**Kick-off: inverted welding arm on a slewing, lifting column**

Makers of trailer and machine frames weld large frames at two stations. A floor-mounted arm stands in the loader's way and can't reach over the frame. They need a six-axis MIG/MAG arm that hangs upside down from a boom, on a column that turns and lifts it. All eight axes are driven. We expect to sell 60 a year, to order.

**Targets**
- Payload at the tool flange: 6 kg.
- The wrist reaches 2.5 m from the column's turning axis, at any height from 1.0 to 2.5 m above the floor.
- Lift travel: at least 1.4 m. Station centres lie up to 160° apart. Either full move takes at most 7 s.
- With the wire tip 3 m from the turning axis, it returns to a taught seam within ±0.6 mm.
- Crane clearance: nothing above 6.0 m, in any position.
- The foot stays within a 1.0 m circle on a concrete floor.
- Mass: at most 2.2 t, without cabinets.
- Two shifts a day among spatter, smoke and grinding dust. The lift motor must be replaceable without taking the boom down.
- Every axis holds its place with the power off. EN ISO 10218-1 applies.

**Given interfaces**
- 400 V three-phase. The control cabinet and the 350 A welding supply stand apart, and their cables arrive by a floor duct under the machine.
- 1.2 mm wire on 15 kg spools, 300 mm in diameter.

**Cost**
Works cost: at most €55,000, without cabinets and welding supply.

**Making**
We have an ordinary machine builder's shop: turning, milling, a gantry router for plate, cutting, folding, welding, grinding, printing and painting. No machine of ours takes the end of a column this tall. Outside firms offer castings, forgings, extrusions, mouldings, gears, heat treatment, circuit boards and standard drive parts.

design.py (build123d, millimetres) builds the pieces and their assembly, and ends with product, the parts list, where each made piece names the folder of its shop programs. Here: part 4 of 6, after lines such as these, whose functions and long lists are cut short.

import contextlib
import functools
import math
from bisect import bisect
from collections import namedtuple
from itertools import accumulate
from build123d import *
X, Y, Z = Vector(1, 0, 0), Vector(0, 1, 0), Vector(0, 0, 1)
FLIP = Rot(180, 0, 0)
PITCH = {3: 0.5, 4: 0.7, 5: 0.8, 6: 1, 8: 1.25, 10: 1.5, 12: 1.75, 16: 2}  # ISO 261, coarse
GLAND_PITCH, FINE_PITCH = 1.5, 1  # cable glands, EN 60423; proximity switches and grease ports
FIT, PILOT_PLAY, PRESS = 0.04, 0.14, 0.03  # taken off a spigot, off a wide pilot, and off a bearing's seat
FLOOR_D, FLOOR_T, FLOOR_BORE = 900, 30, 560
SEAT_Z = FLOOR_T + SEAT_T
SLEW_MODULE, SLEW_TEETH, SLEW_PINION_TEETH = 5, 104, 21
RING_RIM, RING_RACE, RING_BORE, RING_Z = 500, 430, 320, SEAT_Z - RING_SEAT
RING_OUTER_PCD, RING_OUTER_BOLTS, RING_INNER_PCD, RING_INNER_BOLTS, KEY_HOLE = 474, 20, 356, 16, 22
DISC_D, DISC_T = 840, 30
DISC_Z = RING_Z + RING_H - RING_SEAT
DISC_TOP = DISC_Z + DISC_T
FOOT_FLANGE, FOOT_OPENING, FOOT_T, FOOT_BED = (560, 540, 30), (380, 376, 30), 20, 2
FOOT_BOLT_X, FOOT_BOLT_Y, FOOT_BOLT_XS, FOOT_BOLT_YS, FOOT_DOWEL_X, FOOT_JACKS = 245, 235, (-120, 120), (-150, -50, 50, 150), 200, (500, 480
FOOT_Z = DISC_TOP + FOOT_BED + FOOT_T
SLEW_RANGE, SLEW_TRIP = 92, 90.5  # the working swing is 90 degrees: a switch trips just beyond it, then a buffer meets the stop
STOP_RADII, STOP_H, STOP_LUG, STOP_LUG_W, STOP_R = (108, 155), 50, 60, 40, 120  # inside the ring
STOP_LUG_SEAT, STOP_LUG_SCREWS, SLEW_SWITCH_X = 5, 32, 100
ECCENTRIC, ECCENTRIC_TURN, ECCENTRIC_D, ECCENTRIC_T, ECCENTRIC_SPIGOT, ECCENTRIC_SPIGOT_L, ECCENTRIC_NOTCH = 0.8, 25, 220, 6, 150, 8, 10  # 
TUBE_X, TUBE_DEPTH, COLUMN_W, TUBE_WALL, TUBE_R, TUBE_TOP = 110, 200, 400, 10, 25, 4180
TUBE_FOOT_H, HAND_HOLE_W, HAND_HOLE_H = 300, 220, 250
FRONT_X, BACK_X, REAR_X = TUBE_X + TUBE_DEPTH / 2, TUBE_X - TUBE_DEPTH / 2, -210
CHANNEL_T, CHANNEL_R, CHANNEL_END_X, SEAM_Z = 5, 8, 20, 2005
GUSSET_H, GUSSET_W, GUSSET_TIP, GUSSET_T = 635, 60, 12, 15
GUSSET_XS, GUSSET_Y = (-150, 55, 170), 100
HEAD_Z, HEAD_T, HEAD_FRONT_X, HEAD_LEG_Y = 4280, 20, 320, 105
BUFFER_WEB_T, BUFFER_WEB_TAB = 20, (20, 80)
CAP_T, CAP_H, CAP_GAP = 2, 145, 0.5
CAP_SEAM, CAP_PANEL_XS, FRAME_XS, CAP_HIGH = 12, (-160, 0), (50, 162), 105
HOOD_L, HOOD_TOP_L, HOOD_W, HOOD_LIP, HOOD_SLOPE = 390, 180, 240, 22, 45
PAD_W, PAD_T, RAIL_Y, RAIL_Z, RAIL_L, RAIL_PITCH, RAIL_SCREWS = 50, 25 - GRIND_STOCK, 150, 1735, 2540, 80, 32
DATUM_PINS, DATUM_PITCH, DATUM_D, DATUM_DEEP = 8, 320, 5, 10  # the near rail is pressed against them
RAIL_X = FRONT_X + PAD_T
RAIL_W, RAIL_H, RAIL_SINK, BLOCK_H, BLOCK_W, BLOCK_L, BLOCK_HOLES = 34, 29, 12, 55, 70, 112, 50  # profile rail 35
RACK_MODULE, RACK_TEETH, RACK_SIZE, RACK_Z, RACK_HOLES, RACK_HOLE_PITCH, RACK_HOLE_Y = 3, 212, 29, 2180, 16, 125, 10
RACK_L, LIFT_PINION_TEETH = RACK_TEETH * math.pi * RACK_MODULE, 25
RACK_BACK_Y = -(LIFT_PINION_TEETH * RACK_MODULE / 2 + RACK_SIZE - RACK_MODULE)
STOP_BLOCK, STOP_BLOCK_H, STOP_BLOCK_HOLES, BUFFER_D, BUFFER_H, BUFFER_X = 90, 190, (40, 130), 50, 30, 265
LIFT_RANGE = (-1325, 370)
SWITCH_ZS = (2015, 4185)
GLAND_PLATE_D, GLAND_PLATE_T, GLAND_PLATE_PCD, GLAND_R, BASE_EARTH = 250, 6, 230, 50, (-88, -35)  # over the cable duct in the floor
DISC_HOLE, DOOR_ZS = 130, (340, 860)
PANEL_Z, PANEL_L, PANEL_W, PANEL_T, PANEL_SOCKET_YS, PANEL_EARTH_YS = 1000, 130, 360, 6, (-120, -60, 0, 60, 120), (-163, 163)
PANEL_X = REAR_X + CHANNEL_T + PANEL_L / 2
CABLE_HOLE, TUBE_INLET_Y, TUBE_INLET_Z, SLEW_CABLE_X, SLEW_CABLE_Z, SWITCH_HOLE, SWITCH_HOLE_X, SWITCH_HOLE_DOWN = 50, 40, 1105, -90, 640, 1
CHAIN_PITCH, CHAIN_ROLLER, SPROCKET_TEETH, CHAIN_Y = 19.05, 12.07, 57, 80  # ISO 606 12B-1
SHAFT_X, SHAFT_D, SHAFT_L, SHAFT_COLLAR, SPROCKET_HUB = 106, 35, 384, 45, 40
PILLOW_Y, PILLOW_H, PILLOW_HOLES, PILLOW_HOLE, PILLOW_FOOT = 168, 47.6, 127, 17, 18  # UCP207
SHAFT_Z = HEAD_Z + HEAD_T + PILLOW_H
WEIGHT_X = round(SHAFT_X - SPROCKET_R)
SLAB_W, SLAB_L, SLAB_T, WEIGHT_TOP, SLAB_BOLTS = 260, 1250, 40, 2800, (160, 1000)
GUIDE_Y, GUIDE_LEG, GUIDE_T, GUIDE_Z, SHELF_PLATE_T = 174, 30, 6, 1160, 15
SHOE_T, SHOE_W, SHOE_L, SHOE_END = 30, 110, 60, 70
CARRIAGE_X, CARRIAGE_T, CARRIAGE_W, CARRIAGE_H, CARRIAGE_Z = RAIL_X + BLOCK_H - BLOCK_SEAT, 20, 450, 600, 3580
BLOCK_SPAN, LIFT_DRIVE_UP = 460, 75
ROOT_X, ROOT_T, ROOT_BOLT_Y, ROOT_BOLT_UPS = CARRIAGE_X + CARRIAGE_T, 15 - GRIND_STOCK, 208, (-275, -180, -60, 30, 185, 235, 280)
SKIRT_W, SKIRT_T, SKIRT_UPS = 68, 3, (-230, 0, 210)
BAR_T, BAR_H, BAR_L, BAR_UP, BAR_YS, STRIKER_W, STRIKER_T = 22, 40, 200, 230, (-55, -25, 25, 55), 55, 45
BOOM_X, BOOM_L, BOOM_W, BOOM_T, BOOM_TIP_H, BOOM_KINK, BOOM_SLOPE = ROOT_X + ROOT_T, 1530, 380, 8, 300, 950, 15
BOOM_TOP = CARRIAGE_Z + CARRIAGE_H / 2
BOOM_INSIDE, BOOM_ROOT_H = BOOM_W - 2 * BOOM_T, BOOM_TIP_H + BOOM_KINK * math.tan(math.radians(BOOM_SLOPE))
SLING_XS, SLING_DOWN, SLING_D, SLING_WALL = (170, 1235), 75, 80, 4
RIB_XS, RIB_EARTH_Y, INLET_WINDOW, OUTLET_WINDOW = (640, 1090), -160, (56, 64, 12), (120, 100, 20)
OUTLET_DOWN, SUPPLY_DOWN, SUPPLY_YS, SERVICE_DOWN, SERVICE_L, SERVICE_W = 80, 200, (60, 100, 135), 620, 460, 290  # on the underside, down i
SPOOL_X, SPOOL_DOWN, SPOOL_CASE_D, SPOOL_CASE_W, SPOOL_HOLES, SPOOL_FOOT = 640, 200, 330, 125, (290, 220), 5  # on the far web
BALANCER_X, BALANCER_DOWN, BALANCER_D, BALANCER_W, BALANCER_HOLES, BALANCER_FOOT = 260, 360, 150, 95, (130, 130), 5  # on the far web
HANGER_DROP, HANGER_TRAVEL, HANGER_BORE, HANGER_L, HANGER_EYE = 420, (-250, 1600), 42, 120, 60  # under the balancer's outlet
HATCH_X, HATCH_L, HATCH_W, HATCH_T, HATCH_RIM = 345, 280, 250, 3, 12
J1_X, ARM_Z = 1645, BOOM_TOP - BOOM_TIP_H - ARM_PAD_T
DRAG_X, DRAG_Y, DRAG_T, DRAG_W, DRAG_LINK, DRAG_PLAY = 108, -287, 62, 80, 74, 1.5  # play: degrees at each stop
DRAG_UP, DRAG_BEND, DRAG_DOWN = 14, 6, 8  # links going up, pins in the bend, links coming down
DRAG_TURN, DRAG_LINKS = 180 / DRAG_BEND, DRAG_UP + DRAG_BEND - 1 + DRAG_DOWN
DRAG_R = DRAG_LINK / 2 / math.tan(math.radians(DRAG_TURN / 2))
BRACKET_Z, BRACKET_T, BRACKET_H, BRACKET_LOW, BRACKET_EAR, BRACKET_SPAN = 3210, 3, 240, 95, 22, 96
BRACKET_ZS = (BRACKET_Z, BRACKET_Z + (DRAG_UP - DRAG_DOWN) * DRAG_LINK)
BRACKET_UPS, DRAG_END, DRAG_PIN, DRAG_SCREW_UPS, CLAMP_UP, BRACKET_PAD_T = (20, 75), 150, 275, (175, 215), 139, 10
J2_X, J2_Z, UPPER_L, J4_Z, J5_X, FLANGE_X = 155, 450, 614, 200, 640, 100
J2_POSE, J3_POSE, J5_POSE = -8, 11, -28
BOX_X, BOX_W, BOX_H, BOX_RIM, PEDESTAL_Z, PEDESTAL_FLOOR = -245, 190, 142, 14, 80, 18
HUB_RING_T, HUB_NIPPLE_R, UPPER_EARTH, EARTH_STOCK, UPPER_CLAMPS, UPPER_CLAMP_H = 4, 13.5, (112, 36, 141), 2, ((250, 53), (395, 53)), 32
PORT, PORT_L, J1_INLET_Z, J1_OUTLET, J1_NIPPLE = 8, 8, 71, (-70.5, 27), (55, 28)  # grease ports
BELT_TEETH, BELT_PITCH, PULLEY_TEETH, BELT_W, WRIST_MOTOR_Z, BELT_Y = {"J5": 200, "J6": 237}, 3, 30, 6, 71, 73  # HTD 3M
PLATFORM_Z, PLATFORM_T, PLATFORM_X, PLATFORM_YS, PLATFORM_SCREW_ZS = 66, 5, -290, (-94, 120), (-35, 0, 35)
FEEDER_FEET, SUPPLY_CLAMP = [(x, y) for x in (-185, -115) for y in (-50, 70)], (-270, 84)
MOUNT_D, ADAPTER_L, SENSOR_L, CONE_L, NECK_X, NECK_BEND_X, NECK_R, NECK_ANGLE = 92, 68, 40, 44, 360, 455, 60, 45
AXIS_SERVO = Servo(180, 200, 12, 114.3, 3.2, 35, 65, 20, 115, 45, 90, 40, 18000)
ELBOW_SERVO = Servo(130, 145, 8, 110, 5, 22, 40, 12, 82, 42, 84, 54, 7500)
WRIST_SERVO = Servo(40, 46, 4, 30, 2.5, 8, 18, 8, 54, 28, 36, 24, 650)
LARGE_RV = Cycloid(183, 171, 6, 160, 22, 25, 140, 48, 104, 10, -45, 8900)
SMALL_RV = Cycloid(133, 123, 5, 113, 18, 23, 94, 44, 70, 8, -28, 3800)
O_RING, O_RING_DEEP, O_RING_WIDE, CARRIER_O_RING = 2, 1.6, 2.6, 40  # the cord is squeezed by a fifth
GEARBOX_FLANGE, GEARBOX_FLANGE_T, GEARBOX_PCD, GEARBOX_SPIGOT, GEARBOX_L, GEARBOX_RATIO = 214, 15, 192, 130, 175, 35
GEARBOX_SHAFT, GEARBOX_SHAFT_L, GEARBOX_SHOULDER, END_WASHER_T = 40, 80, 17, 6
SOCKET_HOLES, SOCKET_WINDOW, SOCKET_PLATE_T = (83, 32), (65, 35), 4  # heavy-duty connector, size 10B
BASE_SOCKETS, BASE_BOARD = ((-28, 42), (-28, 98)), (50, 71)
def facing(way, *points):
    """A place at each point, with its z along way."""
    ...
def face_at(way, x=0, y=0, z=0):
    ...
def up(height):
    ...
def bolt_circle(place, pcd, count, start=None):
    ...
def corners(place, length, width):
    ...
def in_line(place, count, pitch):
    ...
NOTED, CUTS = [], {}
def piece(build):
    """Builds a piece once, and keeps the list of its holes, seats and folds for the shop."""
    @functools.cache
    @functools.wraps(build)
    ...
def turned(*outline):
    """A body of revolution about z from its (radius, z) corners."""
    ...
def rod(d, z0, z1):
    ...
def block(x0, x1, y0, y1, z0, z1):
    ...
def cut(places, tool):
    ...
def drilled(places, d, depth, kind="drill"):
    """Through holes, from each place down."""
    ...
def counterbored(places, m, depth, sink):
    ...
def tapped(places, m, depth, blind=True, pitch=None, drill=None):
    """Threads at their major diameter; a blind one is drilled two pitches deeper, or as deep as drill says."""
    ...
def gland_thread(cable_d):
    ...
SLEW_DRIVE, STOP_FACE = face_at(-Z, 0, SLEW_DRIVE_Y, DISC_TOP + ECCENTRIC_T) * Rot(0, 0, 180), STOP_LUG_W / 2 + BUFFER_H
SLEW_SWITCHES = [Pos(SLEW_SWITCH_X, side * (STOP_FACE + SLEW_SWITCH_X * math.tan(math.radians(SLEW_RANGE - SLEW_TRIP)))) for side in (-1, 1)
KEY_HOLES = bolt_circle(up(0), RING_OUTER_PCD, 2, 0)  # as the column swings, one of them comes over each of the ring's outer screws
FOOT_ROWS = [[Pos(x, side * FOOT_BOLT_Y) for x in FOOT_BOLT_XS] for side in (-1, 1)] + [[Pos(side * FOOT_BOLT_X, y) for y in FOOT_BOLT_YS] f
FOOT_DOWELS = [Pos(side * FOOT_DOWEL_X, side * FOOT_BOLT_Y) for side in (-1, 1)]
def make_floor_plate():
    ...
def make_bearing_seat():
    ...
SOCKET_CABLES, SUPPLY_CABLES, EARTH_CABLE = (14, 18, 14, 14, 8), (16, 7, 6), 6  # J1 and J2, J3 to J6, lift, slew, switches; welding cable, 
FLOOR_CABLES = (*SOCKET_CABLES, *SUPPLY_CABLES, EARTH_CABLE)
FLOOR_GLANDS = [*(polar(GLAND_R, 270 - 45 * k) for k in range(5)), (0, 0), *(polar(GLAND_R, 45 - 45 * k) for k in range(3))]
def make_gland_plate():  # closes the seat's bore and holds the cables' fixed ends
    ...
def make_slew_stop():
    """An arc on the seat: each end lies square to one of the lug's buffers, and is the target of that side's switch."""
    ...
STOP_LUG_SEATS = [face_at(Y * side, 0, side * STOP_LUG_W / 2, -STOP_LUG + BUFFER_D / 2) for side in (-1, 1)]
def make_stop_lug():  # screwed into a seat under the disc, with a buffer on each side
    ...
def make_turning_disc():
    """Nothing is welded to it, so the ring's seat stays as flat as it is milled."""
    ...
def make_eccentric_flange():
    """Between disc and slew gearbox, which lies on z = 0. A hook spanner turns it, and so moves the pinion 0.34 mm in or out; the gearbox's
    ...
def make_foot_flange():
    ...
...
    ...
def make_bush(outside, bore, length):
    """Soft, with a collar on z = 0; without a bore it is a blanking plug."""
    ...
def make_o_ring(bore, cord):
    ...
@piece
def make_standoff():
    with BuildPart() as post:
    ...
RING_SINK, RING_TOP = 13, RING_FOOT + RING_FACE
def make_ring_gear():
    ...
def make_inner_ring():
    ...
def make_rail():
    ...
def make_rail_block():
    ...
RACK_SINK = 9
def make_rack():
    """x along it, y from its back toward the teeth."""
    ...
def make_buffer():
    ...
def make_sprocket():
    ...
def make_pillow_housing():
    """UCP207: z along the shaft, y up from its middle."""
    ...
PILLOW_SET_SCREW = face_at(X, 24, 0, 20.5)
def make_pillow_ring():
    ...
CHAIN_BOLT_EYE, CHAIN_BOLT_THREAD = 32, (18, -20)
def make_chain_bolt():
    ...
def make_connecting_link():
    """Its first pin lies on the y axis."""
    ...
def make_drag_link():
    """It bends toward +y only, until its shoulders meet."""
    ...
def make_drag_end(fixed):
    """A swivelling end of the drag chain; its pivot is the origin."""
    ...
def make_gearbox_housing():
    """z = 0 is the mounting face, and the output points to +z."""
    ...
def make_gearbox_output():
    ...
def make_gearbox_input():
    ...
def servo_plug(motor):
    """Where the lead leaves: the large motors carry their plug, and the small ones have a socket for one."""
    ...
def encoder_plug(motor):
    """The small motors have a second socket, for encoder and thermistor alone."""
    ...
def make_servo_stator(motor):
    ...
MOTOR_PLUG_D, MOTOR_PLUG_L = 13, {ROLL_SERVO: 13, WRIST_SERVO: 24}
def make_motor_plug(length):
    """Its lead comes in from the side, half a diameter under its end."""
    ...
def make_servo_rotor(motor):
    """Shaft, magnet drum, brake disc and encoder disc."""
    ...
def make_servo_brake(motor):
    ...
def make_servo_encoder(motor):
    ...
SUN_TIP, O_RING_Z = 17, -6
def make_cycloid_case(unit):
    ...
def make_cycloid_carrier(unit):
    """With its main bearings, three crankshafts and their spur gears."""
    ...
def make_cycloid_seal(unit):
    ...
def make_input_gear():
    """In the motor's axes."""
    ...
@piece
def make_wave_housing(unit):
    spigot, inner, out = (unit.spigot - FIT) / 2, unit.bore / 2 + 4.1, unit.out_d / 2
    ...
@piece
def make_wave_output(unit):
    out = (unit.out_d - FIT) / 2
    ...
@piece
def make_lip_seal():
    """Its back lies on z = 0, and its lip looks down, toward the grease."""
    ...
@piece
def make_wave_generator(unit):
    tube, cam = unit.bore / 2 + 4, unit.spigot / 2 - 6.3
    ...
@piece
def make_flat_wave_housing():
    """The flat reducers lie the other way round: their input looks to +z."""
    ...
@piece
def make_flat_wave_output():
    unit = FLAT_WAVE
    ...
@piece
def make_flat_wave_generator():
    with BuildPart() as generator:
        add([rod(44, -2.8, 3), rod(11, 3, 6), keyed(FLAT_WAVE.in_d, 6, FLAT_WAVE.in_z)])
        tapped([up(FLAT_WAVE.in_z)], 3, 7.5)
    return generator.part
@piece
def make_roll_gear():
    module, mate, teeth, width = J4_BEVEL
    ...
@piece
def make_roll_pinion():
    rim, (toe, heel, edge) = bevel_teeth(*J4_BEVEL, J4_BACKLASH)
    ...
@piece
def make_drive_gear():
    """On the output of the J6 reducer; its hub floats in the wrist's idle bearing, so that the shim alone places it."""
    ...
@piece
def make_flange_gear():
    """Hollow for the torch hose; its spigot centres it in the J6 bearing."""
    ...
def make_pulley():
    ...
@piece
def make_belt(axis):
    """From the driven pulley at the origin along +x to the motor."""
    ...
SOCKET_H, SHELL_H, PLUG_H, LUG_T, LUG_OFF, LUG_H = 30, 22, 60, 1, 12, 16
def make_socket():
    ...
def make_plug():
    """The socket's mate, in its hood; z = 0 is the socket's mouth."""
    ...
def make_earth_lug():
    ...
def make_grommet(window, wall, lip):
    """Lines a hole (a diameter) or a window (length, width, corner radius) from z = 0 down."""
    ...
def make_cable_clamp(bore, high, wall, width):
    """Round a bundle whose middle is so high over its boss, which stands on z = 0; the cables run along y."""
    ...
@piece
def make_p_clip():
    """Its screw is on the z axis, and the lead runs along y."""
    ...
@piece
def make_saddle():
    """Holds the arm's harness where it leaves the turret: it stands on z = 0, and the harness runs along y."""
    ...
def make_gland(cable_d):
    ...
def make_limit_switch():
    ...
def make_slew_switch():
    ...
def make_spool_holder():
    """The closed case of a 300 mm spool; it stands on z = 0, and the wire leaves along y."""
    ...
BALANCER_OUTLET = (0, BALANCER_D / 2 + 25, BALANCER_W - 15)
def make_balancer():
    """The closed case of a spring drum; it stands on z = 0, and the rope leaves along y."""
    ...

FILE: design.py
@piece
def make_hose_hanger():
    """A sleeve with bell mouths round the pack, which runs along x; the rope ends in the swivel on top."""
    r, half = HANGER_BORE / 2, HANGER_L / 2
    with BuildPart() as hanger:
        add(turned((0, -half), (r + 8, -half), (r + 4, 20 - half), (r + 4, half - 20), (r + 8, half), (0, half)).moved(face_at(X)))
        add(turned((0, r), (9, r), (9, HANGER_EYE - 18), (4, HANGER_EYE - 12), (4, HANGER_EYE), (0, HANGER_EYE)))
        cut([face_at(X)], turned((0, -half), (r + 4, -half), (r, 20 - half), (r, half - 20), (r + 4, half), (0, half)))
    return hanger.part


FEEDER_OUTLET, FEEDER_INLET, FEEDER_TERMINALS = (26, 0, J4_Z - PLATFORM_Z), (-242, 0, 100), [(-86, y, 44) for y in (98, 78, 66)]


@piece
def make_wire_feeder():
    """Four-roll feeder with its motor and junction box; z = 0 is the underside of its foot."""
    with BuildPart() as feeder:
        add([block(-197, -103, -62, 82, 0, 10), block(-175, -125, -30, 55, 10, 40)])
        with BuildSketch(Plane.XZ.offset(-58)) as side:
            Polygon((-200, 38), (-2, 38), (-2, 190), (-70, 190), (-90, 178), (-200, 172), align=None)
            fillet(side.vertices(), 8)
        extrude(amount=88)
        with BuildSketch(Plane.XZ.offset(30)) as lid:
            Polygon((-160, 55), (-28, 55), (-8, 80), (-8, 130), (-28, 155), (-160, 155), align=None)
        extrude(amount=22, taper=10)
        add([rod(30, -34, 40).moved(face_at(Y, -200, 0, z)) for z in (52, 160)])  # hinges of the pressure arms
        add(turned((0, 50), (46, 50), (46, 105), (36, 110), (36, 200), (39, 200), (39, 228), (34, 234), (0, 234)).moved(face_at(Y, -156, 0, 112)))
        with BuildSketch(Plane.XY.offset(30)):
            with Locations((-44, 114)):
                RectangleRounded(84, 118, 6)
        extrude(amount=162)
        add([turned((0, 0), (10, 0), (10, -18), (6, -20), (6, -50), (0, -50)).moved(face_at(-X, *FEEDER_INLET)), rod(40, -30, 0).moved(face_at(X, *FEEDER_OUTLET))])
        tapped(facing(-Z, *FEEDER_FEET), 6, 10, blind=False)
    return feeder.part


SENSOR_PCD, SENSOR_FLANGE, TORCH_X = 80, 10, FLANGE_X + ADAPTER_L + SENSOR_L + CONE_L


@piece
def make_collision_sensor():
    with BuildPart() as sensor:
        add(turned((22, -3), (34 - FIT / 2, -3), (34 - FIT / 2, 0), (MOUNT_D / 2, 0), (MOUNT_D / 2, SENSOR_L), (22, SENSOR_L)))
        counterbored(bolt_circle(up(SENSOR_L), SENSOR_PCD, 6), 4, SENSOR_L, SENSOR_L - SENSOR_FLANGE)
    return sensor.part


@piece
def make_sensor_boot():
    with BuildPart() as boot:
        add(turned((22, 0), (MOUNT_D / 2, 0), (MOUNT_D / 2 - 1, CONE_L - 14), (34, CONE_L - 4), (22, CONE_L), (15, CONE_L), (15, CONE_L - 18), (22, CONE_L - 18)))
        drilled(bolt_circle(up(CONE_L), SENSOR_PCD, 6), 8, CONE_L)
    return boot.part


@piece
def make_torch_body():
    length = NECK_X - TORCH_X
    with BuildPart() as torch:
        add(turned((3, -16), (15, -16), (15, 0), (18, 0), (18, 8), (12, 10), (12, 30), (19, 33), (19, 48), (14, 50), (14, 72), (22, 75), (22, length), (3, length)))
        add([block(-9, 9, -30, 28, 78, 100), block(-5, 5, -33, -25, 36, 84), block(-5, 5, -30, 0, 36, 44)])  # clamp, and the blow-out line
        add(rod(6, 0, length), mode=Mode.SUBTRACT)
    return torch.part


NECK_RUN, NECK_END, NOZZLE_NUT_L, NOZZLE_L = NECK_BEND_X - NECK_X, 28, 40, 50
NECK_TIP = Pos(0, NECK_R, NECK_RUN) * Rot(-NECK_ANGLE, 0, 0) * Pos(0, -NECK_R, NECK_END)


@piece
def make_swan_neck():
    with BuildPart() as neck:
        add(turned((0, 0), (19, 0), (19, 24), (14, 27), (14, 58), (16, 58), (16, 64), (11, 66), (11, NECK_RUN), (0, NECK_RUN)))
        add(Solid.revolve(Face(Wire.make_circle(11, Plane.XY.offset(NECK_RUN))), NECK_ANGLE, Axis((0, NECK_R, NECK_RUN), -X)))
        add(rod(22, -NECK_END, 0).moved(NECK_TIP))
        add([rod(6, 0, NECK_RUN), rod(6, -NECK_END, 0).moved(NECK_TIP), Solid.revolve(Face(Wire.make_circle(3, Plane.XY.offset(NECK_RUN))), NECK_ANGLE, Axis((0, NECK_R, NECK_RUN), -X))], mode=Mode.SUBTRACT)
    return neck.part


@piece
def make_nozzle_holder():
    with BuildPart() as holder:
        add(turned((3, 0), (13, 0), (15, 3), (15, 12), (13, 14), (13, 18), (16, 20), (16, NOZZLE_NUT_L - 3), (13, NOZZLE_NUT_L), (3, NOZZLE_NUT_L)))
    return holder.part


@piece
def make_gas_nozzle():
    with BuildPart() as nozzle:
        add(turned((10.5, 0), (12.5, 0), (12.5, 28), (9.5, NOZZLE_L), (8, NOZZLE_L), (10.5, 28)))
    return nozzle.part


@piece
def make_contact_tip():
    with BuildPart() as tip:
        add(turned((0.7, 0), (6, 0), (6, 20), (4, 22), (4, NOZZLE_L - 6), (2.5, NOZZLE_L - 1), (0.7, NOZZLE_L - 1)))
    return tip.part


# ---------------------------------------------------------------- the pieces, where each copy goes, and in which order

BLUE, YELLOW, DARK, BLACK, GREY = "#0a84e0 paint", "#e8e410 paint", "#3b322f paint", "#2a2a2c paint", "#77777a paint"
STEEL, GEAR_STEEL, IRON, CAST_AL, SHEET_AL, BAR_AL = "mild steel S235", "alloy steel 42CrMo4", "ductile iron", "aluminium A356", "aluminium 5052-H32", "aluminium 6061-T6"  # the foundry delivers A356 heat treated to T6
SHIM_STEEL = "stainless steel 304"
# Every screw on the carriage, the arm and a turning part goes in with thread locker.
PIECES, SHAPES, PLACES, BODIES, JOINS, STOPS, ORDER = {}, {}, {}, {}, [], [], [[]]


def made(name, part, material, finish, shape=None):
    SHAPES[name], PIECES[name] = part, {"folder": (shape or name).lower().replace(" ", "_"), "material": material, "finish": finish}
    if threads := tapped_in(part):
        PIECES[name]["threads"] = threads
    return name


def bought(name, part, what, finish=None, grams=None, material="steel", male=()):
    """male: (diameter, pitch, from z, to z) of a thread on its own axis."""
    SHAPES[name], PIECES[name] = part, {"bought": what}
    threads = tapped_in(part) + [{"male": d > 0, "d": abs(d), "pitch": pitch, "from": [0, 0, a], "to": [0, 0, b]} for d, pitch, a, b in male]
    PIECES[name].update({"finish": finish, "material": material, "grams": grams} if finish else {}, **({"threads": threads} if threads else {}))
    return name


def xyz(v):
    return [round(c, 4) + 0.0 for c in v]


def z_of(place):
    return Plane(place).z_dir


def tapped_in(part):
    return [{"male": False, "d": c.size, "pitch": c.pitch, "from": xyz(c.place.position), "to": xyz((c.place * up(-c.depth)).position)} for c in CUTS[id(part)] if c.kind == "tap"]


def lay(name, on, *places):
    """Gives copies of a piece their places on a body, and returns their names."""
    known = PLACES.setdefault(name, [])
    names = [f"{name}-{len(known) + k + 1}" for k in range(len(places))]
    known.extend(places)
    BODIES.setdefault(on, []).extend(names)
    return names


def put(names, way=None, travel=60, path=None):
    step = {"put": names}
    if path:
        step["path"] = [xyz(move) for move in path]
    elif way:
        step.update({"from": xyz(way), "travel": travel})
    ORDER[-1].append(step)
    return names


def fit(name, on, places, way=None, travel=60, path=None):
    return put(lay(name, on, *(places if isinstance(places, list) else [places])), way, travel, path)


@contextlib.contextmanager
def aside(name, way=None, travel=60, path=None):
    """What is fitted inside is built aside, and then goes on as one."""
    ORDER.append([])
    yield
    steps = ORDER.pop()
    ORDER[-1].append({"group": name, "steps": steps})
    put(["@" + name], way, travel, path)


def screws(m, length, on, places, button=False, clear_of=None, travel=None, path=None):
    """clear_of: a place toward whose axis they are brought in sideways."""
    name = f"{'Button screw' if button else 'Screw'} M{m}x{length}"
    bought(name, (make_button_screw if button else make_screw)(m, length), f"{'ISO7380' if button else 'ISO4762'} M{m}x{length}")
    if not clear_of:
        return fit(name, on, places, z_of(places[0]), travel or length + 2, path)
    for place in places:
        fit(name, on, place, path=[z_of(place) * (length + 2), (place.position - clear_of.position) * 1.5])


def join(how, names, *others):
    JOINS.extend([name, other[0], how] for name in names for other in others)
    return names


def servo_name(rating, motor):
    return f"AC servo motor {rating}, {motor.side} flange, with shaft seal, winding thermistor, 24 V brake and absolute encoder"


def servo(label, what, motor, on, rotor, place, finish, way=None, travel=None, path=None):
    """A servo motor, bought whole: stator, rotor, brake and encoder."""
    parts = (("stator", make_servo_stator, on, finish, 0.56), ("rotor", make_servo_rotor, rotor, "bright steel", 0.24), ("brake", make_servo_brake, on, finish, 0.18), ("encoder", make_servo_encoder, on, finish, 0.02))
    names = [lay(bought(f"{label} {part}", make(motor), what, look, round(share * motor.grams)), body_, place)[0] for part, make, body_, look, share in parts]
    return put(names, way or -z_of(place), travel or motor.shaft_l + 10, path)


def servo_screws(motor, on, place, length):
    screws(motor.m, length, on, bolt_circle(place * up(-motor.flange) * FLIP, motor.pcd, 4))


def o_ring(bore, on, place, way):
    fit(bought(f"O-ring {bore}x{O_RING}", make_o_ring(bore, O_RING), f"ORING {bore}x{O_RING}"), on, place, way, 20)

def cycloid(label, what, unit, case_on, case_at, carrier_on, carrier_at):
    """A cycloidal reducer goes into its seat with the O-rings of case and carrier, and is screwed down; it is filled with grease through its inlet, until that comes out at the drain plug."""
    with aside(f"{label} on {case_on} {len(PLACES.get(label + ' case', []))}", z_of(case_at), 70):
        names = put(lay(bought(f"{label} case", make_cycloid_case(unit), what, "blackened steel", round(0.4 * unit.grams)), case_on, case_at)
                    + lay(bought(f"{label} carrier", make_cycloid_carrier(unit), what, "ground steel", round(0.55 * unit.grams)), carrier_on, carrier_at)
                    + lay(bought(f"{label} seal", make_cycloid_seal(unit), what, "#6b3a2e rubber", 25, "rubber FKM"), case_on, case_at))
        o_ring(unit.spigot - 3, case_on, case_at * up(O_RING_Z), -z_of(case_at))
        o_ring(CARRIER_O_RING, carrier_on, carrier_at * up(unit.out_z - O_RING_DEEP / 2), z_of(case_at))
    screws(unit.m, 35 if unit is LARGE_RV else 32, case_on, bolt_circle(case_at * up(unit.flange), unit.pcd, 12))
    return names


def geared_servo(label, what, motor, reducer, sold_as, on, rotor, place, **way):
    """A servo with the input gear of its cycloidal reducer."""
    with aside(f"{rotor} and motor", **(way or {"way": -z_of(place), "travel": 70})):
        names = servo(label, what, motor, on, rotor, place, BLUE)
        o_ring(motor.spigot, on, place * up(O_RING_WIDE / 2), z_of(place))
        gear = fit(bought(f"{reducer} input gear", make_input_gear(), sold_as, "ground steel", 150), rotor, place, z_of(place), 45)
        screws(6, 16, rotor, [place * up(motor.shaft_l + 4)])
    servo_screws(motor, on, place, 25)
    return names, gear


def axis_drive(axis, on, place, phase, screw_l):
    """Gearbox, pinion and servo of the slew or the lift; phase turns the pinion into mesh."""
    what, turned_to = f"planetary gearbox, size 142, {GEARBOX_RATIO} to 1, 600 N m, 3 arcmin", place * Rot(0, 0, phase)
    with aside(f"{axis} gearbox", -z_of(place), 110):
        box = put(lay(bought("Gearbox housing", make_gearbox_housing(), what, "bright aluminium", 9500), on, place)
                  + lay(bought("Gearbox output", make_gearbox_output(), what, "ground steel", 3700), f"{axis} pinion", turned_to)
                  + lay(bought("Gearbox input", make_gearbox_input(), what, "ground steel", 1300), f"{axis} rotor", place))
        seat = turned_to * up(GEARBOX_SHOULDER)
        pinion = fit(made(f"{axis.title()} pinion", make_pinion(axis), GEAR_STEEL, "blackened steel"), f"{axis} pinion", seat, z_of(place), 70)
        end = seat * up(PINION_L)
        fit(made("End washer", make_end_washer(), STEEL, "zinc steel"), f"{axis} pinion", end, z_of(place), 10)
        screws(10, 25, f"{axis} pinion", [end * up(END_WASHER_T)], button=True)
    screws(12, screw_l, on, bolt_circle(place * up(-GEARBOX_FLANGE_T) * FLIP, GEARBOX_PCD, 4, 0), clear_of=place * up(-GEARBOX_FLANGE_T) if axis == "lift" else None)
    motor = servo("Axis servo", servo_name("2.9 kW, 18.6 N m, to 3000 rpm", AXIS_SERVO), AXIS_SERVO, on, f"{axis} rotor", place * up(-GEARBOX_L), BLACK)
    servo_screws(AXIS_SERVO, on, place * up(-GEARBOX_L), 40)
    return motor, box, pinion


def socket(on, place, path=None):
    what = "heavy-duty connector, size 10B, keyed and latched, modular insert with earth contact, 16 A 500 V, with a sealed back shell"
    put(lay(bought("Socket", make_socket(), what, "#4a4a4c paint", 190, "aluminium"), on, place) + lay(bought("Plug", make_plug(), what, "#4a4a4c paint", 190, "aluminium"), on, place * up(SOCKET_H)), z_of(place), 30, path)
    screws(4, 8, on, corners(place * up(4), *SOCKET_HOLES), path=path)


def gland(on, place, d):
    what = f"cable gland M{gland_thread(d)}, short thread, with a seal for {d} mm"
    fit(bought(f"Cable gland {d}", make_gland(d), what, "black plastic", 9, "PA6", [(gland_thread(d), GLAND_PITCH, 0, -6)]), on, place, z_of(place), 20)


def grease_plug(on, place):
    what = "screw plug DIN 906 M8 x 1"
    fit(bought("Grease plug", make_set_screw(PORT, PORT_L), what, "zinc steel", 2, male=[(PORT, FINE_PITCH, 0, -PORT_L)]), on, place, z_of(place), PORT_L + 6)


def motor_plugs(on, place, motor, **way):
    """Their keys differ, so that they can't be swapped."""
    length = MOTOR_PLUG_L[motor]
    for label, at, what in (("Motor", servo_plug(motor), "M-coded, 5 poles and earth, 630 V 8 A, for power and brake"), ("Encoder", encoder_plug(motor), "A-coded, 8 poles, screened, 30 V 2 A")):
        fit(bought(f"{label} plug {length}", make_motor_plug(length), f"angled plug M12, {what}, {length} high", "black plastic", 15, "PA6", [(12, FINE_PITCH, 0, -5)]), on, place * at, **way)


def buffer(on, place):
    what = f"polyurethane buffer {BUFFER_D} x {BUFFER_H} with a stud M10"
    return fit(bought("Buffer", make_buffer(), what, "black rubber", 110, "TPU", [(10, PITCH[10], 0, -18)]), on, place, z_of(place), 25)[0]


def grommets(label, on, places, window, wall, lip=3):
    size = "{} x {} window".format(*window) if isinstance(window, tuple) else f"{window} hole"
    name = bought(f"{label} grommet", make_grommet(window, wall, lip), f"rubber grommet for a {size} in a {wall} wall", "black rubber", round(make_grommet(window, wall, lip).volume / 800, 1), "rubber EPDM")
    for place in places:
        fit(name, on, place, z_of(place), wall + 5)


def earth(on, place, path=None):
    """Each lug has a screw of its own, on bare metal."""
    fit(bought("Earth lug", make_earth_lug(), "ring terminal M6, angled, for 10 mm2", "tin", 5, "copper"), on, place, z_of(place), 20, path)
    screws(6, 8, on, [place * up(LUG_T)], path=path)


def chain_anchors(on, x, z):
    """Screwed in until both chains pull alike, and locked."""
    places = [Pos(x, side * CHAIN_Y, z) for side in (-1, 1)]
    for k, place in enumerate(places):
        with aside(f"anchor {k + 1} of the {on}", Z, 30):
            bolt = fit(bought("Chain bolt", make_chain_bolt(), "chain anchor bolt M12 for roller chain 12B-1", "blackened steel", 60, male=[(12, PITCH[12], *CHAIN_BOLT_THREAD)]), on, place)
            fit(bought("Lock nut M12", make_nut(False), "ISO4032 M12"), on, place, -Z, 35)
        link = lay(bought("Connecting link", make_connecting_link(), "connecting link for roller chain 12B-1, with spring clip", "blackened steel", 22), on, place * up(CHAIN_BOLT_EYE))
        ORDER[-1].append({"put": join("linked", link, bolt), "in_place": "opened"})


def bearing(name, what, ring, inner_on, outer_on, place, way, grams=None):
    look = "bright steel" if grams else None
    return put(lay(bought(f"{name} inner ring", ring(True), what, look, grams), inner_on, place) + lay(bought(f"{name} outer ring", ring(False), what, look, grams), outer_on, place), way, 15)


def pulley(on, place):
    names = fit(bought("Pulley", make_pulley(), f"timing pulley HTD 3M, {PULLEY_TEETH} teeth, for a 6 mm belt, bore 8 with a flat", "bright aluminium", 18, "aluminium"), on, place, z_of(place), 20)
    screws(3, 8, on, [place * up(14)], button=True)
    return names


ARM = Pos(J1_X, 0, ARM_Z) * FLIP
SHOULDER = ARM * Pos(J2_X, 0, J2_Z) * Rot(0, J2_POSE, 0)
UPPER = SHOULDER * Location(Plane((0, 0, 0), x_dir=Z, z_dir=-Y))
ELBOW = SHOULDER * up(UPPER_L) * Rot(0, J3_POSE, 0)
FOREARM = ELBOW * Pos(J5_X, 0, J4_Z)
WRIST = FOREARM * Rot(0, J5_POSE, 0)
TOOL = WRIST * face_at(X, FLANGE_X)
CARRIAGE, BOOM = face_at(X, CARRIAGE_X, 0, CARRIAGE_Z), Pos(BOOM_X, 0, BOOM_TOP)
BELLY, SPOOL, ANCHOR_Z = BOOM * up(-BOOM_TIP_H), BOOM * face_at(Y, SPOOL_X, BOOM_W / 2, -SPOOL_DOWN), CARRIAGE_Z + BAR_UP + BAR_H / 2
BALANCER = BOOM * face_at(Y, BALANCER_X, BOOM_W / 2, -BALANCER_DOWN)
ROPE_OUTLET = (BALANCER * Pos(BALANCER_OUTLET)).position
HANGER = Pos(ROPE_OUTLET - Z * HANGER_DROP)
LIFT_DRIVE = Location(Plane((ROOT_X, 0, CARRIAGE_Z + LIFT_DRIVE_UP), x_dir=-Y, z_dir=-X))
J1_MOTOR, J2_MOTOR = ARM * J1_UNIT * up(LARGE_RV.motor_z) * Rot(0, 0, 180), ARM * J2_UNIT * up(LARGE_RV.motor_z) * Rot(0, 0, 90)
J3_MOTOR = ELBOW * J3_UNIT * up(SMALL_RV.motor_z) * Rot(0, 0, -90)
ROLL_MOTOR = ELBOW * J4_MOTOR * FLIP * Rot(0, 0, 180)
WRIST_DRIVE = {axis: FOREARM * place * Rot(0, 0, 90 if axis == "J5" else -90) for axis, place in WRIST_MOTOR.items()}
FEEDER, SOCKET_PLATE, DOME = ELBOW * up(PLATFORM_Z), ARM * BOX_FACE, ELBOW * DOME_FACE
ARM_SOCKETS = [SOCKET_PLATE * Pos(y, high - BOX_H / 2, SOCKET_PLATE_T) for y, high in BASE_SOCKETS]
NIPPLE_AT, UPPER_EARTH_AT = SOCKET_PLATE * Pos(J1_NIPPLE[0], J1_NIPPLE[1] - BOX_H / 2, SOCKET_PLATE_T), UPPER * Pos(*UPPER_EARTH)
LARGE_REDUCER, SMALL_REDUCER = "cycloidal reducer, size 60, 121 to 1, 600 N m, with main bearings", "cycloidal reducer, size 25, 121 to 1, 245 N m, with main bearings"
ELBOW_MOTOR, WRIST_MOTOR_NAME = servo_name("850 W, 5.4 N m, to 4500 rpm", ELBOW_SERVO), servo_name("200 V, 100 W, 0.32 N m, to 6000 rpm", WRIST_SERVO)
PANEL_EARTHS = facing(-Z, *[(PANEL_X, y, PANEL_Z) for y in PANEL_EARTH_YS])
BASE_EARTH_AT, BOOM_EARTH_AT = face_at(-Z, *BASE_EARTH, FLOOR_T - GLAND_PLATE_T), BOOM * face_at(-X, RIB_XS[0], RIB_EARTH_Y, -BOOM_TIP_H / 2) * Rot(0, 0, 90)
DRIVE = {}


def drag_angle(k, climbed=0):
    """The bend at the drag chain's pin k, once its arch has climbed so many links."""
    return DRAG_TURN if 0 < k - DRAG_UP - climbed <= DRAG_BEND else 0


DRAG_BODIES = ["column", *(f"drag link {k + 1}" for k in range(DRAG_LINKS))]
DRAG_PINS = list(accumulate(range(2, DRAG_LINKS + 2), lambda pin, k: pin * Pos(DRAG_LINK, 0) * Rot(0, 0, drag_angle(k)), initial=Location(Plane((DRAG_X, DRAG_Y, BRACKET_Z + DRAG_PIN), x_dir=Z, z_dir=Y))))


def along(frame, way):
    """A direction of a link, as the robot stands."""
    return (frame * Pos(way)).position - frame.position


def upright(x, y, z):
    """For rails and pads on the column's front: their x runs down."""
    return Location(Plane((x, y, z), x_dir=-Z, z_dir=X))


def build_base():
    """The floor plate and the seat, with the glands and the slewing ring."""
    with aside("base"):
        floor = fit(made("Floor plate", make_floor_plate(), STEEL, DARK), "base", up(0))
        seat = join("weld", fit(made("Bearing seat", make_bearing_seat(), STEEL, DARK), "base", up(FLOOR_T), Z), floor)
        join("weld", fit(made("Slew stop", make_slew_stop(), STEEL, DARK), "base", up(SEAT_Z), Z), seat)
        with aside("gland plate", -Z, 60):
            fit(made("Gland plate", make_gland_plate(), STEEL, "zinc steel"), "base", up(FLOOR_T - GLAND_PLATE_T))
            for at, d in zip(FLOOR_GLANDS, FLOOR_CABLES):
                gland("base", Pos(*at, FLOOR_T), d)
            earth("base", BASE_EARTH_AT)
        screws(6, 16, "base", bolt_circle(up(FLOOR_T - GLAND_PLATE_T) * FLIP, GLAND_PLATE_PCD, 4))
    what = f"four-point ball slewing ring, outer teeth, module {SLEW_MODULE}, {SLEW_TEETH} teeth, ground, high point marked, sealed, preloaded, 45 kN m"
    ring = put(lay(bought("Slewing ring gear", make_ring_gear(), what, "bright steel", 26000), "base", up(RING_Z)) + lay(bought("Slewing inner ring", make_inner_ring(), what, "bright steel", 20000), "column", up(RING_Z)), Z, 80)
    screws(12, 70, "base", bolt_circle(up(RING_Z + RING_TOP - RING_SINK), RING_OUTER_PCD, RING_OUTER_BOLTS))
    return ring


def weld_column():
    """MAG fillet and corner welds; the column is then stress-relieved and straightened, and its pads are ground."""
    flange = fit(made("Foot flange", make_foot_flange(), STEEL, DARK), "column", up(FOOT_Z - FOOT_T))
    foot = join("weld", fit(made("Tube foot", make_tube_foot(), STEEL, BLUE), "column", Pos(TUBE_X, 0, FOOT_Z), Z), flange)
    tube = join("weld", fit(made("Column tube", make_column_tube(), STEEL, BLUE), "column", Pos(TUBE_X, 0, FOOT_Z + TUBE_FOOT_H), Z), foot)
    guide_x = WEIGHT_X - GUIDE_T / 2
    join("weld", fit(made("Weight guide", make_weight_guide(), STEEL, BLUE), "column", [Pos(guide_x, -GUIDE_Y, GUIDE_Z), Pos(guide_x, GUIDE_Y, TUBE_TOP) * FLIP], -X), tube)
    made("Head channel", make_head_channel(), STEEL, BLUE)
    heads = join("weld", fit("Head channel", "column", [face_at(Y, TUBE_X, -COLUMN_W / 2, HEAD_Z), face_at(-Y, TUBE_X, COLUMN_W / 2, TUBE_TOP)], Z), tube)
    with aside("lower channel", -X, 250):
        lower = join("weld", fit(made("Lower channel", make_lower_channel(), STEEL, BLUE), "column", face_at(X, REAR_X, 0, FOOT_Z)), flange, foot, tube)
        join("weld", fit(made("Socket panel", make_socket_panel(), STEEL, BLUE), "column", Pos(PANEL_X, 0, PANEL_Z), X, 250), lower)
        join("weld", fit(made("Weight shelf", make_weight_shelf(), STEEL, BLUE), "column", Pos(REAR_X + CHANNEL_T, 0, GUIDE_Z - SHELF_PLATE_T), X, 250), lower, tube)
    upper = join("weld", fit(made("Upper channel", make_upper_channel(), STEEL, BLUE), "column", face_at(X, REAR_X, 0, SEAM_Z), -X, 250), lower, tube)
    made("Gusset", make_gusset(), STEEL, BLUE)
    feet = [(-Y, x, -COLUMN_W / 2) for x in GUSSET_XS] + [(Y, x, COLUMN_W / 2) for x in GUSSET_XS[::2]] + [(X, FRONT_X, side * GUSSET_Y) for side in (-1, 1)]
    for way, x, y in feet:
        join("weld", fit("Gusset", "column", Location(Plane((x, y, FOOT_Z), x_dir=way, z_dir=way.cross(Z))) * up(-GUSSET_T / 2), way), flange, *((foot, tube) if x > BACK_X else (lower,)))
    for name, side in (("Rail pad", -1), ("Switch rail pad", 1)):
        join("weld", fit(made(name, make_rail_pad(side > 0), STEEL, BLUE), "column", upright(FRONT_X, side * RAIL_Y, RAIL_Z + RAIL_L / 2), X), tube)
    rack = upright(FRONT_X, RACK_BACK_Y + RACK_HOLE_Y, RACK_Z + RACK_L / 2)
    join("weld", fit(made("Rack pad", make_rack_pad(), STEEL, BLUE), "column", rack, X), tube)
    web = join("weld", fit(made("Buffer web", make_buffer_web(), STEEL, BLUE), "column", face_at(-Y, 0, BUFFER_WEB_T / 2, TUBE_TOP), Z, 100), tube)
    head = join("weld", fit(made("Head plate", make_head_plate(), STEEL, BLUE), "column", up(HEAD_Z), Z), upper, heads[:1], heads[1:], web)
    cheeks = [face_at(-Y, CHEEK_X, y, HEAD_Z + HEAD_T) for y in (CHEEK_T - COLUMN_W / 2, COLUMN_W / 2)]
    join("weld", fit(made("Head cheek", make_head_cheek(), STEEL, BLUE), "column", cheeks, Z), head)
    return flange


def build_pillar():
    """Every screw of the ring is driven from above, and can be reached again by the lower door or a key hole.
    The column is lowered into the resin, set plumb on four jack screws, and bolted down when the resin has cured."""
    ring, top, lug = build_base(), up(DISC_TOP), Pos(STOP_R, 0, DISC_Z)
    with aside("disc", Z, 90):
        disc = fit(made("Turning disc", make_turning_disc(), STEEL, DARK), "column", up(DISC_Z))
        fit(made("Stop lug", make_stop_lug(), STEEL, DARK), "column", lug, -Z)
        screws(16, 50, "column", in_line(lug * up(DISC_T), 2, STOP_LUG_SCREWS))
        for seat, at in zip(STOP_LUG_SEATS, (-SLEW_RANGE, SLEW_RANGE)):
            STOPS.append({"joint": "slew", "at": at, "between": [buffer("column", lug * seat), "Slew stop-1"]})
        grommets("Disc", "column", [up(DISC_Z) * FLIP], DISC_HOLE, DISC_T)
        join("press", fit(bought("Dowel 12x40", make_dowel(12, 40), "ISO2338 12x40"), "column", [top * p * up(-20) for p in FOOT_DOWELS], Z, 30), disc)
    screws(12, 50, "column", bolt_circle(top, RING_INNER_PCD, RING_INNER_BOLTS))
    bought("Slew switch", make_slew_switch(), "inductive proximity switch M12 x 1, 24 V, 4 mm, normally closed, with lock nut", "nickel", 40, "brass", [(12, FINE_PITCH, 0, -DISC_T)])
    fit("Slew switch", "column", [top * p for p in SLEW_SWITCHES], Z)
    bed = lay(bought("Resin bed", make_resin_bed(), "steel-filled epoxy levelling compound, 100 MPa in compression", "#55524f plastic", 520, "epoxy resin"), "column", top)
    ORDER[-1].append({"put": join("glue", bed, disc), "in_place": "poured"})
    with aside("column", Z, 90):
        flange = weld_column()
        fit(bought("Set screw M12x20", make_set_screw(12, 20), "ISO4026 M12x20"), "column", corners(top * up(20), *FOOT_JACKS), Z, 25)
    for row, outward in zip(FOOT_ROWS, (-Y, Y, -X, X)):
        screws(12, 50, "column", [up(FOOT_Z) * p for p in row], path=[Z * 52, outward * 250])
    bought("Blanking plug", make_bush(KEY_HOLE, 0, 12), f"rubber blanking plug for a {KEY_HOLE} hole", "black rubber", 6, "rubber EPDM")
    join("press", fit("Blanking plug", "column", [up(FOOT_Z) * p for p in KEY_HOLES], Z, 20), flange)
    grommets("Tube", "column", TUBE_CABLE_HOLES, CABLE_HOLE, TUBE_WALL)
    grommets("Switch", "column", SWITCH_HOLES, SWITCH_HOLE, TUBE_WALL, 2)
    from_the_panel = lambda y: [-Z * 110, *([Y * -y] if y else []), -X * 200]
    for place in PANEL_EARTHS:
        earth("column", place, from_the_panel(place.position.Y))
    for y in sorted(PANEL_SOCKET_YS, key=abs, reverse=True):
        socket("column", face_at(-Z, PANEL_X, y, PANEL_Z), from_the_panel(y))
    gland("column", face_at(Y, SLEW_CABLE_X, COLUMN_W / 2, SLEW_CABLE_Z), SOCKET_CABLES[3])
    doors = facing(-X, *[(REAR_X, 0, z) for z in DOOR_ZS])
    fit(made("Door", make_hatch(), STEEL, BLUE, "Hatch"), "column", doors, -X, 20)
    screws(5, 10, "column", [door * up(HATCH_T) * p for door in doors for p in HATCH_SCREWS], button=True)
    fit(made("Eccentric flange", make_eccentric_flange(), STEEL, "blackened steel"), "column", SLEW_DRIVE * Pos(-ECCENTRIC, 0), Z, 40)
    DRIVE["slew"] = (*axis_drive("slew", "column", SLEW_DRIVE, 270 - 180 / SLEW_PINION_TEETH, 40), ring)


def build_lift():
    """Rails, rack, carriage and lift drive."""
    what = f"profile rail and carriage 35, standard, {RAIL_L} long, 49.5 kN"
    bought("Rail", make_rail(), what, "ground steel", 15600, "bearing steel")
    datum = [upright(FRONT_X, -RAIL_Y, RAIL_Z + RAIL_L / 2) * p * up(-DATUM_DEEP) for p in DATUM_SEATS]
    join("press", fit(bought("Dowel 5x16", make_dowel(DATUM_D, 16), "ISO2338 5x16"), "column", datum, X, 20), ["Rail pad-1"])
    for side in (-1, 1):
        rail = upright(RAIL_X, side * RAIL_Y, RAIL_Z + RAIL_L / 2)
        fit("Rail", "column", rail, X)
        screws(8, 30, "column", in_line(rail * up(RAIL_H - RAIL_SINK), RAIL_SCREWS, RAIL_PITCH))
    bought("Rack", make_rack(), f"gear rack, module {RACK_MODULE}, 29 x 29 x 2000, hardened and ground", "ground steel", 11200)
    rack = fit("Rack", "column", upright(RAIL_X, RACK_BACK_Y, RACK_Z + RACK_L / 2), X)
    screws(8, 35, "column", in_line(upright(RAIL_X + RACK_SIZE - RACK_SINK, RACK_BACK_Y + RACK_HOLE_Y, RACK_Z + RACK_L / 2), RACK_HOLES, RACK_HOLE_PITCH))
    pad = upright(FRONT_X, RAIL_Y, RAIL_Z + RAIL_L / 2)
    for z in SWITCH_ZS:
        place = face_at(Y, FRONT_X + PAD_T / 2, RAIL_Y + PAD_W / 2, z) * Rot(0, 0, 90)
        fit(bought("Limit switch", make_limit_switch(), "inductive limit switch, flat, 24 V, 5 mm", "black plastic", 40, "PBT"), "column", place, Y, 30)
        screws(4, 16, "column", [pad * p * up(10) for p in switch_screws(z)])
    bought("Rail block", make_rail_block(), what, "ground steel", 1450, "bearing steel")
    for y, high in BLOCKS[::-1]:  # the blocks run on from the foot of the rails
        fit("Rail block", "carriage", upright(RAIL_X, y, CARRIAGE_Z + high), path=[Z * (RAIL_Z - CARRIAGE_Z - high - BLOCK_L), X * 80])
    top = CARRIAGE * up(CARRIAGE_T)
    with aside("carriage plate", X, 90):
        fit(made("Carriage plate", make_carriage_plate(), STEEL, BLUE), "carriage", CARRIAGE)
        fit(made("Chain bar", make_chain_bar(), STEEL, BLUE), "carriage", CARRIAGE * Pos(0, BAR_UP), -X)
        strikers = fit(made("Striker", make_striker(), STEEL, BLUE), "carriage", [CARRIAGE * p for p in STRIKERS], -X)
        screws(10, 25, "carriage", [top * p * up(-BAR_SINK) for p in BAR_SCREWS + STRIKER_SCREWS])
        chain_anchors("carriage", CARRIAGE_X - BAR_T / 2, ANCHOR_Z)
    screws(8, 20, "carriage", [p for at in BLOCKS for p in corners(top * Pos(*at, -BLOCK_SINK), BLOCK_HOLES, BLOCK_HOLES)])
    made("Skirt", make_skirt(), STEEL, BLUE)
    for side in (-1, 1):
        fit("Skirt", "carriage", face_at(-Y, CARRIAGE_X + CARRIAGE_T / 2, side * (CARRIAGE_W + SKIRT_T) / 2 + SKIRT_T / 2, CARRIAGE_Z), Y * side, 20)
        screws(5, 12, "carriage", [CARRIAGE * p * up(SKIRT_T) for p in SKIRT_SCREWS if p.position.X * side > 0], button=True)
    over = (CARRIAGE_Z + LIFT_DRIVE_UP - RACK_Z) % (math.pi * RACK_MODULE)
    DRIVE["lift"] = (*axis_drive("lift", "carriage", LIFT_DRIVE, -math.degrees(over / (RACK_MODULE * LIFT_PINION_TEETH / 2)), 30), rack)
    join("press", fit(bought("Dowel 12x20", make_dowel(12, 20), "ISO2338 12x20"), "column", [p * up(1 - TUBE_WALL) for p in STOP_BLOCK_DOWELS], X, 20), ["Column tube-1"])
    with aside("lower stop", X, 110):
        fit(made("Stop block", make_stop_block(), STEEL, "#454547 paint"), "column", Pos(FRONT_X, 0, RAIL_Z))
        low = buffer("column", Pos(BUFFER_X, 0, RAIL_Z + STOP_BLOCK_H))
    screws(12, 60, "column", [p * up(STOP_BLOCK - 40) for p in STOP_BLOCK_SCREWS])
    high = buffer("column", Pos(BUFFER_X, 0, HEAD_Z) * FLIP)
    STOPS.extend({"joint": "lift", "at": at, "between": list(pair)} for at, pair in zip(LIFT_RANGE, zip(strikers, (low, high))))

def build_head():
    """Counterweight, head shaft and cap."""
    weight = face_at(X, WEIGHT_X, 0, WEIGHT_TOP)
    with aside("counterweight", Z, HEAD_Z + 200 - WEIGHT_TOP + SLAB_L):
        made("Outer slab", make_slab(), STEEL, DARK)
        fit("Outer slab", "counterweight", weight * up(-1.5 * SLAB_T))
        fit(made("Middle slab", make_slab(True), STEEL, DARK), "counterweight", weight * up(-SLAB_T / 2), X)
        fit("Outer slab", "counterweight", weight * up(SLAB_T / 2), X)
        screws(12, 140, "counterweight", slab_bolts(weight * up(1.5 * SLAB_T)))
        fit(bought("Nut M12", make_nut(), "ISO7040 M12"), "counterweight", [p * FLIP for p in slab_bolts(weight * up(-1.5 * SLAB_T))], -X, 25)
        made("Guide shoe", make_guide_shoe(), "acetal (POM)", "white plastic")
        for side in (-1, 1):
            shoes = facing(Y * side, *[(WEIGHT_X, side * SLAB_W / 2, WEIGHT_TOP - down) for down in (SHOE_END, SLAB_L - SHOE_END)])
            fit("Guide shoe", "counterweight", shoes, Y * side, 20)
            holes = [p for shoe in shoes for p in in_line(shoe, 2, 2 * SLAB_T)]
            fit(bought("Sleeve", make_sleeve(), "flanged compression limiter for M8, 8.4 x 12 x 18, collar 16", "zinc steel", 10), "counterweight", holes, Y * side, SHOE_T)
            screws(8, 30, "counterweight", [p * up(SHOE_T - SHOE_SINK) for p in holes])
        chain_anchors("counterweight", WEIGHT_X, WEIGHT_TOP)
    what = "pillow block UCP207"
    with aside("head shaft", Z, 220):
        middle = face_at(Y, SHAFT_X, 0, SHAFT_Z)
        fit(made("Head shaft", make_head_shaft(), "steel C45", "blackened steel"), "head shaft", middle)
        bought("Key", make_key(), f"parallel key DIN 6885 A 10 x 8 x {KEY_L}", "bright steel", 18)
        keys = facing(X, *[(SHAFT_X + SHAFT_D / 2 - KEY_DEEP, side * KEY_Y, SHAFT_Z) for side in (-1, 1)])
        fit("Key", "head shaft", [p * Rot(0, 0, 90) for p in keys], X, 15)
        for side in (-1, 1):
            place = face_at(Y * side, SHAFT_X, side * COLLAR_Y, SHAFT_Z)
            fit(bought("Sprocket", make_sprocket(), f"sprocket 12B-1, {SPROCKET_TEETH} teeth, bore 35, keyway 10", "blackened steel", 8700), "head shaft", place, Y * side, 130)
            fit(bought("Set screw M8x20", make_set_screw(8, 20), "ISO4026 M8x20"), "head shaft", place * face_at(-X, -SHAFT_D / 2 - 20, 0, 26), -X, 30)
            at = face_at(-Y, SHAFT_X, side * PILLOW_Y, SHAFT_Z) * Rot(0, 90 + 90 * side, 0)
            put(lay(bought("Pillow block", make_pillow_housing(), what, YELLOW, 1100, "cast iron"), "column", at) + lay(bought("Pillow bearing", make_pillow_ring(), what, "bright steel", 480), "head shaft", at), Y * side, 60)
            grub = at * PILLOW_SET_SCREW * up(-0.5)
            fit(bought("Set screw M6x6", make_set_screw(6, 6), "ISO4026 M6x6"), "head shaft", grub, z_of(grub), 12)
    screws(16, 35, "column", [p * up(HEAD_Z + HEAD_T + PILLOW_FOOT) for p in PILLOW_BOLTS])
    lid = HEAD_Z + CAP_H
    with aside("cap", Z, 300):  # TIG stitch welds
        cap = fit(made("Cap", make_cap(), STEEL, YELLOW), "column", up(lid - CAP_T))
        hood = join("weld", fit(made("Hood", make_hood(), STEEL, YELLOW), "column", Pos(SHAFT_X, 0, lid + HOOD_H - CAP_T), Z), cap)
        join("weld", fit(made("Hood side", make_hood_side(), STEEL, YELLOW), "column", [face_at(-Y, SHAFT_X, y, lid) for y in (CAP_T - HOOD_W / 2, HOOD_W / 2)], Z, 140), cap, hood)
    low, high = HEAD_Z + HEAD_T / 2, HEAD_Z + CAP_HIGH
    for side in (-1, 1):
        plate = lambda layer: face_at(-Y, 0, side * (COLUMN_W / 2 + (layer - 0.5) * CAP_T) + CAP_T / 2, HEAD_Z)
        seats = lambda xs, z, layer: [p * up(layer * CAP_T) for p in cap_screws(xs, z) if p.position.Y * side > 0]
        fit(made("Cap panel", make_cap_panel(), STEEL, YELLOW), "column", plate(1), Y * side, 20)
        fit(made("Window frame", make_window_frame(), STEEL, YELLOW), "column", plate(2), Y * side, 20)
        screws(6, 12, "column", seats(CAP_PANEL_XS, low, 1) + seats(CAP_PANEL_XS, high, 1) + seats(FRAME_XS, low, 2), button=True)
        screws(4, 8, "column", seats(FRAME_HIGH_XS, high, 2), button=True)


def build_boom():
    root = CARRIAGE * up(CARRIAGE_T)
    join("press", fit(bought("Dowel 10x30", make_dowel(10, 30), "ISO2338 10x30"), "carriage", [root * p * up(-18) for p in ROOT_DOWELS], X, 30), ["Carriage plate-1"])
    with aside("boom", X, 420):  # MAG fillet and corner welds
        near = fit(made("Inlet web", make_web(True), STEEL, BLUE), "carriage", BOOM * face_at(-Y, y=-BOOM_INSIDE / 2))
        ribs = [BOOM * face_at(X, x, 0, -BOOM_TIP_H / 2) for x in RIB_XS]
        ribs = join("weld", fit(made("Boom rib", make_boom_rib(), STEEL, BLUE), "carriage", ribs, Y), near)
        top = join("weld", fit(made("Boom top", make_boom_top(), STEEL, BLUE), "carriage", BOOM * up(-BOOM_T), Z), near, ribs[:1], ribs[1:])
        bottom = join("weld", fit(made("Boom bottom", make_boom_bottom(), STEEL, BLUE), "carriage", BELLY, -Z), near, ribs[1:])
        far = join("weld", fit(made("Web", make_web(), STEEL, BLUE), "carriage", BOOM * face_at(-Y, y=BOOM_W / 2), Y), top, bottom)
        join("weld", fit(made("Sling tube", make_sling_tube(), STEEL, BLUE), "carriage", [BOOM * face_at(Y, x, 0, -SLING_DOWN) for x in SLING_XS], Y, BOOM_W + 10), near, far)
        join("weld", fit(made("Boom end", make_boom_end(), STEEL, BLUE), "carriage", BOOM * face_at(X, BOOM_END), X), near, far, top, bottom)
        join("weld", fit(made("Arm pad", make_arm_pad(), STEEL, BLUE), "carriage", Pos(J1_X, 0, ARM_Z), -Z), near, far, bottom)
        join("weld", fit(made("Root flange", make_root_flange(), STEEL, BLUE), "carriage", root, -X), near, far, top, bottom)
        join("weld", fit(made("Bracket pad", make_bracket_pad(), STEEL, BLUE), "carriage", face_at(-Y, DRAG_X + 2 * DRAG_R, -BOOM_W / 2, BRACKET_ZS[1]), -Y), near)
    screws(12, 30, "carriage", [root * p * up(ROOT_T) for p in ROOT_BOLTS])
    grommets("Web", "carriage", [face_at(-Y, DRAG_X + 2 * DRAG_R, -BOOM_W / 2 - BRACKET_PAD_T, BRACKET_ZS[1] + BRACKET_LOW / 2)], INLET_WINDOW, BOOM_T + BRACKET_PAD_T)
    grommets("Boom", "carriage", [BELLY * on_ramp(OUTLET_DOWN)], OUTLET_WINDOW, BOOM_T)
    for place, d in zip(SUPPLY_GLANDS, SUPPLY_CABLES):
        gland("carriage", BELLY * place, d)
    earth("carriage", BOOM_EARTH_AT)
    service = BELLY * on_ramp(SERVICE_DOWN)
    fit(made("Service cover", make_service_cover(), STEEL, BLUE), "carriage", service, z_of(service), 20)
    screws(5, 10, "carriage", [service * up(HATCH_T) * p for p in SERVICE_SCREWS], button=True)
    what = "enclosed, insulated spool holder with hub brake, and its 15 kg spool of 1.2 mm wire"
    fit(bought("Spool holder", make_spool_holder(), what, "black plastic", 17500, "PA6"), "carriage", SPOOL, Y, 20)
    screws(8, 12, "carriage", corners(SPOOL * up(SPOOL_FOOT), *SPOOL_HOLES))
    what = "spring balancer for wall mounting, 2 to 4 kg, 2 m of 3 mm wire rope"
    fit(bought("Spring balancer", make_balancer(), what, "black plastic", 1900, "aluminium"), "carriage", BALANCER, Y, 20)
    screws(6, 12, "carriage", corners(BALANCER * up(BALANCER_FOOT), *BALANCER_HOLES))
    fit(bought("Hose hanger", make_hose_hanger(), f"split hose hanger with swivel, for a {HANGER_BORE} mm pack", "black plastic", 120, "PA6"), "pack hanger", HANGER, -Z, 30)
    fit(made("Hatch", make_hatch(), STEEL, YELLOW), "carriage", BOOM * Pos(HATCH_X, 0), Z, 20)
    screws(5, 10, "carriage", [BOOM * Pos(HATCH_X, 0, HATCH_T) * p for p in HATCH_SCREWS], button=True)
    made("Drag chain bracket", make_drag_bracket(), STEEL, GREY)
    ends = list(zip(("column", "carriage"), (DRAG_X, DRAG_X + 2 * DRAG_R), BRACKET_ZS))
    for on, x, z in ends:
        place = Location(Plane((x, BRACKET_Y, z), x_dir=-X, z_dir=Y))
        with aside(f"bracket on the {on}", -Y):
            bracket = fit("Drag chain bracket", on, place)
            join("weld", fit(made("Drag chain stay", make_drag_stay(), STEEL, GREY), on, place * BRACKET_STAY, -X), bracket)
        screws(6, 12, on, bracket_screws(x, -COLUMN_W / 2 - BRACKET_T, z))
        fit(bought("Cable clamp", make_cable_clamp(44, DRAG_W / 2, 4, 20), "rubber-lined cable clamp, 40 to 44 mm, with its own screw and an M6 boss", "zinc steel", 60), on, place * Pos(0, CLAMP_UP, BRACKET_T), Z, 120)
        screws(6, 12, on, facing(-Y, (x, BRACKET_Y, z + CLAMP_UP)), button=True)
    what, look = f"drag chain, {DRAG_T} x {DRAG_W}, pitch {DRAG_LINK}, with swivelling ends that have brass thread inserts", "#332f2e plastic"
    bought("Drag chain link", make_drag_link(), what, look, 105, "PA6")
    fit(bought("Drag chain fixed end", make_drag_end(True), what, look, 140, "PA6"), "column", DRAG_PINS[0], Z, 120)
    fit(bought("Drag chain moving end", make_drag_end(False), what, look, 140, "PA6"), "carriage", DRAG_PINS[-1], Z, 120)
    ORDER[-1] += [{"put": lay("Drag chain link", name, pin), "in_place": "opened"} for name, pin in zip(DRAG_BODIES[1:], DRAG_PINS[:-1])]  # the chain comes made up and goes on whole
    for on, x, z in ends:
        screws(6, 10, on, facing(-Y, *[(x, BRACKET_Y, z + high) for high in DRAG_SCREW_UPS]), button=True)
